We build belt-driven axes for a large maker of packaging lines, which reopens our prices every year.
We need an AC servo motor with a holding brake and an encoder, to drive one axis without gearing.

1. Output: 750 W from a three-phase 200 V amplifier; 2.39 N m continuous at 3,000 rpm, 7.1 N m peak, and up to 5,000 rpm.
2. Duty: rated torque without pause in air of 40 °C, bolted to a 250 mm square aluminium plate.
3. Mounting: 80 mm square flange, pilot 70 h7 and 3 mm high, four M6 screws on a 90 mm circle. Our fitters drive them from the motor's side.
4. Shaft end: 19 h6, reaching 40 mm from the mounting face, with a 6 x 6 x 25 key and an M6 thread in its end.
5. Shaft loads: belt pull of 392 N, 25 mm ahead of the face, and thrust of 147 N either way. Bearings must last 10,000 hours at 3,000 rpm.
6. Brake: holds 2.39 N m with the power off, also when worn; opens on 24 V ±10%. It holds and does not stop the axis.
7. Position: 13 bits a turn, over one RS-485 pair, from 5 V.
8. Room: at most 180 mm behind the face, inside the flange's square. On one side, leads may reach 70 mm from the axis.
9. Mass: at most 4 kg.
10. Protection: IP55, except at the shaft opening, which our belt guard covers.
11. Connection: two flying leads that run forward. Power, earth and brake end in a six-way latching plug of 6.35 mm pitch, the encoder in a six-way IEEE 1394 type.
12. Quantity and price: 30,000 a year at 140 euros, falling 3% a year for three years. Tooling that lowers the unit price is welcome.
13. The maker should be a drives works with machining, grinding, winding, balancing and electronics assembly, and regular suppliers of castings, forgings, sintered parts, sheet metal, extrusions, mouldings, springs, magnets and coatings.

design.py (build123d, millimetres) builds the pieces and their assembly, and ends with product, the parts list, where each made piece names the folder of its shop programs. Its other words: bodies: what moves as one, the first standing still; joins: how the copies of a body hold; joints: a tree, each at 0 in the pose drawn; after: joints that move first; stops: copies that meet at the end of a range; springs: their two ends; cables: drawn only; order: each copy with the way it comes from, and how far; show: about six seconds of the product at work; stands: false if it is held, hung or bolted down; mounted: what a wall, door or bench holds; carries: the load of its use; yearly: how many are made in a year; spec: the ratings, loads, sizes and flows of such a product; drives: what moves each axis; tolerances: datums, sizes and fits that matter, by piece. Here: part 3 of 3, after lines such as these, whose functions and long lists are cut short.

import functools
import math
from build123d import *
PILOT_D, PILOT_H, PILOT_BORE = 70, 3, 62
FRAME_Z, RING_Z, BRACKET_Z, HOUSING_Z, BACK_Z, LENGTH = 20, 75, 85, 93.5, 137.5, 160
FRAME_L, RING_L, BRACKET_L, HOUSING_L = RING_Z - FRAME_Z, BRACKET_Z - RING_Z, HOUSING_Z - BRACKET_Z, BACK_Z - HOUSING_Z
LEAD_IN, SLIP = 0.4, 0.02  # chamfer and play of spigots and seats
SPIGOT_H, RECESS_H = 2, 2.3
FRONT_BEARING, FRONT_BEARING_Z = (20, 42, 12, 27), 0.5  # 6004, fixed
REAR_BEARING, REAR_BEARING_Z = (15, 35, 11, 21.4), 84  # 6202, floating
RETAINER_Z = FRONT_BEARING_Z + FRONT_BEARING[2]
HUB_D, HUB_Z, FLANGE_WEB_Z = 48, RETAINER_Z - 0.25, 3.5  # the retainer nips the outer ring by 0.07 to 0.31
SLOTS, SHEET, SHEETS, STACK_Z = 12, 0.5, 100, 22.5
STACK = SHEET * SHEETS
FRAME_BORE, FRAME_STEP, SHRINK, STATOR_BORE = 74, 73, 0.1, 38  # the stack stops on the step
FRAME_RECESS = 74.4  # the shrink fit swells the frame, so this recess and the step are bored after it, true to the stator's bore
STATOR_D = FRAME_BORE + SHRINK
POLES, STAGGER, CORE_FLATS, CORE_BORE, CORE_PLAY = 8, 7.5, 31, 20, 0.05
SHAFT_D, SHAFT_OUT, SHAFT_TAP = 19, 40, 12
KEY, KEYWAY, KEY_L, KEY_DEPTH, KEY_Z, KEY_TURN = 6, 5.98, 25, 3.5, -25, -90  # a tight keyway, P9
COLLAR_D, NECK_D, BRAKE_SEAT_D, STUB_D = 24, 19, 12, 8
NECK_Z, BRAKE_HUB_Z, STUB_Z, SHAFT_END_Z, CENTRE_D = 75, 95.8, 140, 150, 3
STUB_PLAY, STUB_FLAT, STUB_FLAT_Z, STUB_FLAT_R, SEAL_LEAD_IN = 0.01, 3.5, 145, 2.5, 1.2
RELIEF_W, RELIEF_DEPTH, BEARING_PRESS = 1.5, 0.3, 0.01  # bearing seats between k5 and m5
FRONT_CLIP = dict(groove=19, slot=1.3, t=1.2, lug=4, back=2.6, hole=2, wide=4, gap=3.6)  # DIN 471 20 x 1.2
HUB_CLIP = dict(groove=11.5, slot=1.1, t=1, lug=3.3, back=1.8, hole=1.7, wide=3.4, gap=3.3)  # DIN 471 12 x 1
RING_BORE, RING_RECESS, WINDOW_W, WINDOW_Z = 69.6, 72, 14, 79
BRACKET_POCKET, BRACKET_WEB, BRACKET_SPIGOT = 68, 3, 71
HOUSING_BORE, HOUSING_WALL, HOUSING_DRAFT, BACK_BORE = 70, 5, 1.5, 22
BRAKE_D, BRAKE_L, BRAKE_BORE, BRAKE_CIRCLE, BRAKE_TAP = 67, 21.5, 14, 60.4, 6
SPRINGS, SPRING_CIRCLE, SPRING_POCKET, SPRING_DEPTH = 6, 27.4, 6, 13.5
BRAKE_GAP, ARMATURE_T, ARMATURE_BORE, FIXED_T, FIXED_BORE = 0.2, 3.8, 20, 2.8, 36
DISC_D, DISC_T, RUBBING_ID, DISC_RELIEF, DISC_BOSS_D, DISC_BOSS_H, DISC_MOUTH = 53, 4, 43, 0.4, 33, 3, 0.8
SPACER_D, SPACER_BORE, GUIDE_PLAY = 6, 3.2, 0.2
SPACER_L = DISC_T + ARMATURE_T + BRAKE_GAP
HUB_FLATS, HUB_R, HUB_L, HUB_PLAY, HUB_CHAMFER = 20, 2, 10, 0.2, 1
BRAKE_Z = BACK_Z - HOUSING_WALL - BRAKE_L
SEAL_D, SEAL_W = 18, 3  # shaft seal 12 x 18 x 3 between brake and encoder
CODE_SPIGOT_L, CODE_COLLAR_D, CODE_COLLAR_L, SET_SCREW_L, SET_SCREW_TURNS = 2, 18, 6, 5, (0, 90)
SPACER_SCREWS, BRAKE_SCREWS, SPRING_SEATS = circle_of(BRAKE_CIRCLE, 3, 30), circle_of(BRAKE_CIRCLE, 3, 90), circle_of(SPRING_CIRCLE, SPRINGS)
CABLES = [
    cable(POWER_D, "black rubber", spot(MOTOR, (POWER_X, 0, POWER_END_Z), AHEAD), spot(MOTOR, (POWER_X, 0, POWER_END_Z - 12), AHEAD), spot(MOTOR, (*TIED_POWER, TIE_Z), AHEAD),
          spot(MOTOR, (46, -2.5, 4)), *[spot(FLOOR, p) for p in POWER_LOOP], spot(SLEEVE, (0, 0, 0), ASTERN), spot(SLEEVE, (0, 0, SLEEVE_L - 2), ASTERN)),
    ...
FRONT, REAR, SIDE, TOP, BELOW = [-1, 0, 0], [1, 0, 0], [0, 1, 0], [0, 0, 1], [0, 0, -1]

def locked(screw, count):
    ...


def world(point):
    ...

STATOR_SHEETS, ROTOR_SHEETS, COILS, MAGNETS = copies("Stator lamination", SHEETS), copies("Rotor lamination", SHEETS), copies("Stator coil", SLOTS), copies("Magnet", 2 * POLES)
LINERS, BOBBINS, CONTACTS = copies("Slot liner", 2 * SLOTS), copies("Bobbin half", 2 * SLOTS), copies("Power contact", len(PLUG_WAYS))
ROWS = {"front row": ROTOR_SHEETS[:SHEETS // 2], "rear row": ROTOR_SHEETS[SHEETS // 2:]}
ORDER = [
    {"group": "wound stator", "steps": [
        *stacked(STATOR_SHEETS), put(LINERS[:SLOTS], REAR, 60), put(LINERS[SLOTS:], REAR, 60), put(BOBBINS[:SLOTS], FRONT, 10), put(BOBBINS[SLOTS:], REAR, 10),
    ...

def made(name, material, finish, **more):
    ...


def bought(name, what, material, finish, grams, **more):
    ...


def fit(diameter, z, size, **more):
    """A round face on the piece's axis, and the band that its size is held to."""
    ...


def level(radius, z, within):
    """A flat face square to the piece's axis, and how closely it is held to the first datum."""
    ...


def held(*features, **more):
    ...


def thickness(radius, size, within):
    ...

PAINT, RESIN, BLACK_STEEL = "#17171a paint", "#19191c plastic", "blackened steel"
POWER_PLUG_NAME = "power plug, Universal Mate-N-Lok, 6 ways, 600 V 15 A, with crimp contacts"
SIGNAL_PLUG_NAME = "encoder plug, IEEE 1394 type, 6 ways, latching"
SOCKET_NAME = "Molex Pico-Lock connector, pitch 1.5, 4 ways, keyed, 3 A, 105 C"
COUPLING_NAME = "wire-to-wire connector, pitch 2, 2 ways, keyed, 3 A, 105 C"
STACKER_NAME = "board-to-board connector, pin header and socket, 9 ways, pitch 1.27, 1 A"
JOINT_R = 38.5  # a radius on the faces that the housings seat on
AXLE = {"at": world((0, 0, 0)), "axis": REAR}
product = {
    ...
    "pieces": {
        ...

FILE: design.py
        **made("Power grommet", "rubber NBR", "black rubber"),
        **made("Signal grommet", "TPU", "black rubber"),
        **made("Rating label", "PET", "white plastic"),
        **made("Stator lamination", "electrical steel M400-50A", "steel"),
        **made("Bobbin half", "PBT-GF30 V0", "#d9d4c4 plastic"),
        **made("Connection board", "FR4", "green"),
        **made("Shaft", "steel C45", "bright steel"),
        **made("Rotor lamination", "electrical steel M400-50A", "steel"),
        **made("Bearing retainer", "steel DC01", "zinc steel"),
        **made("Brake body", "mild steel S235", "zinc steel"),
        **made("Armature", "mild steel S235", "zinc steel"),
        **made("Fixed plate", "mild steel S235", "zinc steel"),
        **made("Friction disc", "bakelite", "#5a4632 plastic"),  # a friction compound bound by phenolic resin
        **made("Brake hub", "steel C45", "blackened steel"),
        **made("Brake spacer", "cold-heading steel C10C", "zinc steel"),
        **made("Brake spring", "spring steel", "steel"),
        **made("Encoder base", "aluminium A380", "aluminium"),
        **made("Code hub", "aluminium 6061-T6", "aluminium"),
        **made("Dust ring", "PBT-GF30 V0", RESIN),
        **made("Detector board", "FR4", "green"),
        **made("Main board", "FR4", "green"),
        # Wire, paper, resin and tape are bought; the maker winds, folds, pours and cures them
        **bought("Stator coil", "enamelled copper winding wire 0.4, class F, 170 turns", "copper", "copper", 25),
        **bought("Stator potting", "thermally conductive epoxy potting resin, class F", "epoxy", "black plastic", 54),
        **bought("Slot liner", "aramid slot insulation paper 0.13, class H, 55 wide", "aramid paper", "#efe6cf plastic", 0.2, flexible=True),
        **bought("Brake coil", "enamelled copper winding wire 0.28, class F, 1380 turns: brake coil 24 V 10.3 W", "copper", "copper", 110),
        **bought("Brake potting", "epoxy potting resin, class F", "epoxy", "black plastic", 5),
        **bought("Magnet", "sintered neodymium magnet N45SH, flat base and crowned top, 12 x 2.9 x 25", "neodymium", "nickel", 5.2),
        **bought("Magnet band", "glass banding tape 0.2, resin impregnated", "glass fibre", "#c9b86a plastic", 2.2),
        **bought("Code disc", "optical encoder code disc 33 x 12, 2048 lines, chrome on glass", "glass", "clear", 1.9),
        **bought("Emitter", "point-source encoder LED, 850 nm, 50 mA, 125 C, in TO-46 with a collimating lens, +-1 degree", "steel and glass", "nickel", 0.35),
        **bought("Shaft seal", "radial shaft seal 12 x 18 x 3, FKM, without spring, greased", "rubber FKM", "#5b3a2e rubber", 0.7),
        **bought("Board stacker", STACKER_NAME, "brass and nylon", "black plastic", 0.2),
        **bought("Stacker socket", STACKER_NAME, "brass and nylon", "black plastic", 0.2),
        **bought("Board socket", SOCKET_NAME, "nylon", "#e9e2cc plastic", 0.15),
        **bought("Board plug", SOCKET_NAME, "nylon", "white plastic", 0.1),
        **bought("Brake socket", COUPLING_NAME, "nylon", "#e9e2cc plastic", 0.5),
        **bought("Brake plug", COUPLING_NAME, "nylon", "white plastic", 0.2),
        **bought("Lock washer", "spring lock washer M3, DIN 7980, square section, 3.1 x 5.6 x 1", "zinc steel", "zinc steel", 0.1),
        **bought("Lead stop", "crimp ferrule for cable 7, brass, 5 long", "brass", "brass", 1.7),
        **bought("Crimp ring", "crimp ring for cable 6, brass, 4 long", "brass", "brass", 0.4),
        **bought("Toothed washer", "serrated lock washer M3, DIN 6798 A, 3.2 x 6 x 0.4", "zinc steel", "zinc steel", 0.06),
        **bought("Earth lug", "bare crimp ring terminal M3, 0.5-1.5 mm2", "copper, tinned", "tin", 0.4),
        **bought("Wave washer", "wave spring washer for bearing 6202, 34.6 x 29 x 0.4, 60 N", "spring steel", "bright steel", 0.9, flexible=True),
        **bought("Bearing circlip", "shaft circlip DIN 471 20 x 1.2, groove 19 x 1.3", "spring steel", BLACK_STEEL, 1.3, flexible=True),
        **bought("Hub circlip", "shaft circlip DIN 471 12 x 1, groove 11.5 x 1.1", "spring steel", BLACK_STEEL, 0.5, flexible=True),
        **bought("Output key", "parallel key DIN6885 A 6 x 6 x 25, steel C45", "steel C45", "bright steel", 6.7),
        **bought("Hub key", "parallel key DIN6885 A 4 x 4 x 8, steel C45", "steel C45", "bright steel", 0.9),
        **bought("Key band", "rubber band 1.3 x 1.1", "rubber NR", "#d9ae26 rubber", 0.2),
        **bought("Lead tie", "twist tie 4 wide, plastic on wire", "PVC", RESIN, 1.5, flexible=True),
        **bought("Lead sleeve", "heat-shrink sleeve 12 / 6, 20 long", "polyolefin", "black rubber", 0.6),  # shrunk on the power lead
        **bought("Core guard", "silicone rubber sleeving, bore 3", "silicone", "#d8d2c2 rubber", 0.05),
        **bought("Power plug", POWER_PLUG_NAME, "nylon", "#f4f2ea plastic", 5),
        **bought("Power contact", POWER_PLUG_NAME, "brass, tinned", "tin", 0.4),
        **bought("Signal plug", SIGNAL_PLUG_NAME, "PBT", "#929ba3 plastic", 7),
        **bought("Signal plug shell", SIGNAL_PLUG_NAME, "steel", "nickel", 0.7),
        **bought("Signal plug insert", SIGNAL_PLUG_NAME, "PBT", "black plastic", 0.6),
        "Front bearing inner": {"bought": "BEARING 6004"}, "Front bearing outer": {"bought": "BEARING 6004"},  # clearance C3
        "Rear bearing inner": {"bought": "BEARING 6202"}, "Rear bearing outer": {"bought": "BEARING 6202"},  # clearance C3
        "Through screw": {"bought": "ISO4762 M4x80", "finish": BLACK_STEEL},
        "Housing screw": {"bought": "ISO4762 M3x40"},
        "Cover screw, thread lock": {"bought": "ISO4762 M3x20", "finish": BLACK_STEEL},
        "Spacer screw, thread lock": {"bought": "ISO4762 M3x16"},
        "Brake screw, thread lock": {"bought": "ISO4762 M3x10"},
        "Base screw, thread lock": {"bought": "ISO4762 M3x8"},
        "Base washer": {"bought": "ISO7089 M3"},
        "Code hub screw, thread lock": {"bought": "ISO4026 M3x5"},
        "Retainer screw, thread lock": {"bought": "ISO7045 M3x14"},
        "Hood screw, thread lock": {"bought": "ISO7045 M3x10", "finish": BLACK_STEEL},
        "Earth screw": {"bought": "ISO7045 M3x6"},
        "Main board screw, thread lock": {"bought": "ISO7045 M2x16"},
        "Detector screw, thread lock": {"bought": "ISO7045 M2x4"},
    },
    "bodies": {
        "frame": ["Front flange-1"],
        "rotor": ["Shaft-1", *ROTOR_SHEETS, *MAGNETS, "Magnet band-1", "Output key-1", "Key band-1", "Front bearing inner-1", "Bearing circlip-1", "Rear bearing inner-1",
                  "Hub key-1", "Brake hub-1", "Hub circlip-1", "Code hub-1", "Code disc-1", *locked("Code hub screw", 2)],
        "armature": ["Armature-1"],
        "disc": ["Friction disc-1"],
    },
    "joins": [  # sealant closes the four spigot joints and lies under the heads of through and retainer screws; it is no join, and isn't drawn
        *[[a, b, "glue"] for stack in (STATOR_SHEETS, *ROWS.values()) for a, b in zip(stack, stack[1:])],  # bonding varnish on the strip
        *[[name, "Stator frame-1", "press"] for name in STATOR_SHEETS],  # the frame is shrunk on over a retaining compound for 175 C, which holds the stack when heat eases the fit
        *[[name, "Shaft-1", "glue"] for name in ROTOR_SHEETS],  # retaining compound; the tongues carry the torque too
        *[[name, ROTOR_SHEETS[SHEETS // 4 + k // POLES * SHEETS // 2], "magnet"] for k, name in enumerate(MAGNETS)],  # each is glued to all the sheets of its row
        *[["Magnet band-1", name, "tie"] for name in MAGNETS],  # wound round them wet, and cured
        *[[name, STATOR_SHEETS[SHEETS // 2], "glue"] for name in LINERS],  # the potting bonds it to the whole slot
        *[[name, STATOR_SHEETS[-(k // SLOTS)], "glue"] for k, name in enumerate(BOBBINS)],  # the potting bonds it to the whole tooth
        *[[COILS[k % SLOTS], name, "tie"] for k, name in enumerate(BOBBINS)],  # wound round it
        *[[name, "Connection board-1", "solder"] for name in COILS],
        *[[name, "Connection board-1", "glue"] for name in BOBBINS[SLOTS:]],  # it is potted with the stator, lying on their cheeks
        ["Stator potting-1", STATOR_SHEETS[0], "glue"], ["Stator potting-1", STATOR_SHEETS[-1], "glue"],
        ["Front bearing inner-1", "Shaft-1", "press"], ["Rear bearing inner-1", "Shaft-1", "press"], ["Output key-1", "Shaft-1", "press"],
        ["Brake potting-1", "Brake body-1", "glue"], ["Brake coil-1", "Brake potting-1", "glue"],
        ["Shaft seal-1", "Encoder base-1", "press"], ["Signal grommet-1", "Crimp ring-1", "overmould"],
        ["Code disc-1", "Code hub-1", "glue"], ["Emitter-1", "Main board-1", "solder"], ["Board socket-1", "Main board-1", "solder"],
        ["Board stacker-1", "Detector board-1", "solder"], ["Stacker socket-1", "Main board-1", "solder"],
        ["Brake socket-1", "Rear bracket-1", "glue"],  # a bed of silicone
        ["Rating label-1", "Stator frame-1", "glue"], ["Lead tie-1", "Stator frame-1", "tie"], ["Key band-1", "Shaft-1", "tie"],  # tie and band come off before use
    ],
    "joints": [
        {"name": "brake", "type": "slide", "on": "frame", "moves": "armature", **AXLE, "range": [0, BRAKE_GAP]},
        {"name": "shaft", "type": "hinge", "on": "frame", "moves": "rotor", **AXLE, "after": {"brake": BRAKE_GAP}},
        {"name": "disc float", "type": "slide", "on": "rotor", "moves": "disc", **AXLE, "range": [0, BRAKE_GAP], "after": {"brake": BRAKE_GAP}},
    ],
    "stops": [
        {"joint": "brake", "at": 0, "between": ["Armature-1", "Friction disc-1"]}, {"joint": "brake", "at": BRAKE_GAP, "between": ["Armature-1", "Brake body-1"]},
        {"joint": "disc float", "at": 0, "between": ["Friction disc-1", "Fixed plate-1"]}, {"joint": "disc float", "at": BRAKE_GAP, "between": ["Friction disc-1", "Armature-1"]},
    ],
    "springs": [{"copy": f"Brake spring-{k + 1}", "from": ["frame", world((*p, BRAKE_Z + SPRING_DEPTH))], "to": ["armature", world((*p, BRAKE_Z - BRAKE_GAP))]} for k, p in enumerate(SPRING_SEATS)],
    "drives": [  # all twelve coils turn all sixteen magnets; the brake's coil draws the armature back, and is no axis
        {"joint": "shaft", "by": ["Stator coil-1", "Magnet-1"], "rated": 2.39, "peak": 7.1, "speed": 30000, "brake": True},
    ],
    "cables": CABLES,
    "order": ORDER,
    "show": [
        {"move": {"brake": BRAKE_GAP}, "seconds": 0.4}, {"move": {"disc float": BRAKE_GAP / 2}, "seconds": 0.2},
        {"move": {"shaft": 1080}, "seconds": 2.2}, {"move": {"shaft": 900}, "seconds": 0.8}, {"move": {"shaft": 0}, "seconds": 2},
        {"move": {"disc float": 0}, "seconds": 0.2}, {"move": {"brake": 0}, "seconds": 0.3},
    ],
    "tolerances": {  # the lengths from the fixed bearing to the brake add up to +-0.5; the disc's boss and the hub have 1 to spare each way
        "Front flange": held(fit(PILOT_D, -PILOT_H / 2, "h7"), fit(FRONT_BEARING[1], HUB_Z / 2, "H7", position=0.03, ra=1.6), fit(FRAME_STEP - SLIP, FRAME_Z + SPIGOT_H / 2, "h7"),
                             level(FRONT_BEARING[1] / 2 - 1, FRONT_BEARING_Z, 0.03), level(HUB_D / 2 - 1, HUB_Z, 0.03), level(JOINT_R, FRAME_Z, 0.05),
                             datums=[[0, PILOT_D / 2 + 2, 0], [0, PILOT_D / 2, -PILOT_H / 2]]),
        "Stator frame": held(fit(FRAME_BORE, FRAME_L / 2, "JS7"), fit(FRAME_STEP, SPIGOT_H / 2, "H7"), fit(FRAME_RECESS, FRAME_L - RECESS_H / 2, "H7", position=0.03),
                             level(JOINT_R, FRAME_L, 0.05), datums=[[0, JOINT_R, 0], [0, FRAME_STEP / 2, SPIGOT_H / 2]]),
        "Terminal ring": held(fit(FRAME_RECESS - SLIP, -SPIGOT_H / 2, "h7"), fit(RING_RECESS, RING_L - RECESS_H / 2, "H7"), level(JOINT_R, RING_L, 0.05),
                              datums=[[0, JOINT_R, 0], [0, (FRAME_RECESS - SLIP) / 2, -SPIGOT_H / 2]]),
        "Rear bracket": held(fit(REAR_BEARING[1], BRACKET_L / 2, "H7", position=0.03, ra=1.6), fit(RING_RECESS - SLIP, -SPIGOT_H / 2, "h7"), fit(BRACKET_SPIGOT - SLIP, BRACKET_L + SPIGOT_H / 2, "h7"),
                             level(JOINT_R, BRACKET_L, 0.05), datums=[[0, JOINT_R, 0], [0, (RING_RECESS - SLIP) / 2, -SPIGOT_H / 2]]),
        "Brake housing": held(fit(BRACKET_SPIGOT, RECESS_H / 2, "H7"), fit(BACK_BORE, HOUSING_L - HOUSING_WALL / 2, "H7"), level(BACK_BORE, HOUSING_L - HOUSING_WALL, 0.05), level(BACK_BORE, HOUSING_L, 0.05),
                              datums=[[0, JOINT_R, 0], [0, BRACKET_SPIGOT / 2, RECESS_H / 2]]),
        "Brake body": held(fit(BACK_BORE - SLIP, BRAKE_L + SPIGOT_H / 2, "h7"), level(BRAKE_CIRCLE / 2, 0, 0.05), datums=[[0, BACK_BORE, BRAKE_L], [0, (BACK_BORE - SLIP) / 2, BRAKE_L + SPIGOT_H / 2]]),
        "Stator lamination": held(fit(STATOR_D, SHEET / 2, [-0.02, 0.07])),  # 0.065 to 0.185 tight in the frame when cold
        "Brake spacer": thickness(SPACER_D / 2 - 0.5, SPACER_L, 0.01),
        "Armature": thickness(ARMATURE_BORE, ARMATURE_T, 0.01),
        "Friction disc": thickness(DISC_D / 2 - 2, DISC_T, 0.02),
        "Brake hub": thickness(HUB_FLATS / 2 - 2, HUB_L, 0.03),
        "Encoder base": held(fit(BACK_BORE - SLIP, -SPIGOT_H / 2, "h7"), fit(SEAL_D, SEAL_W / 2 - SPIGOT_H, "H8")),
        "Code hub": held(fit(STUB_D, CODE_SPIGOT_L, "H6")),

        "Shaft": held(fit(SHAFT_D, KEY_Z, "h6", ra=0.8), fit(FRONT_BEARING[0] + BEARING_PRESS, RETAINER_Z / 2, "js5", ra=0.4), fit(CORE_BORE - CORE_PLAY, STACK_Z + STACK / 2, "js6"),
                      fit(REAR_BEARING[0] + BEARING_PRESS, REAR_BEARING_Z + REAR_BEARING[2] / 2, "js5", ra=0.4), fit(BRAKE_SEAT_D - SLIP, BACK_Z - 1, "js6", ra=0.4), fit(STUB_D - STUB_PLAY, STUB_Z + 2, "js5"),
                      level(FRONT_CLIP["groove"] / 2 + 0.25, FRONT_BEARING_Z - FRONT_CLIP["slot"], 0.03), level(BRAKE_SEAT_D / 2 + 0.5, BRAKE_HUB_Z, 0.03),
                      level(HUB_CLIP["groove"] / 2 + 0.12, BRAKE_HUB_Z + HUB_L + HUB_CLIP["slot"], 0.03), datums=[[0, COLLAR_D / 2 - 1, RETAINER_Z], [0, (FRONT_BEARING[0] + BEARING_PRESS) / 2, RETAINER_Z / 2]]),
    },
    "stands": False,
    "mounted": ["Front flange-1"],
    "carries": [{"on": ["Shaft-1"], "newtons": 392}, {"on": ["Shaft-1"], "newtons": 147, "way": REAR}],  # a belt's pull and a thrust on the output end
    "spec": {
        "grams": 3600,
        "volts": 200, "watts": 750,  # from the amplifier, and at the shaft
        "ip": 55,
        "rpm": 5000, "celsius": [-20, 60], "ambient": 40,  # in store, and at work; the encoder then reaches 98 C
        "mates": [["Front flange-1", "PCD 90"], ["Shaft-1", "M6"]],
        "loads": [{"joint": "shaft", "newton_metres": 7.1}, {"on": "Shaft-1", "newtons": 392, "way": BELOW, "at": world((0, 0, KEY_Z))}],
    },
}
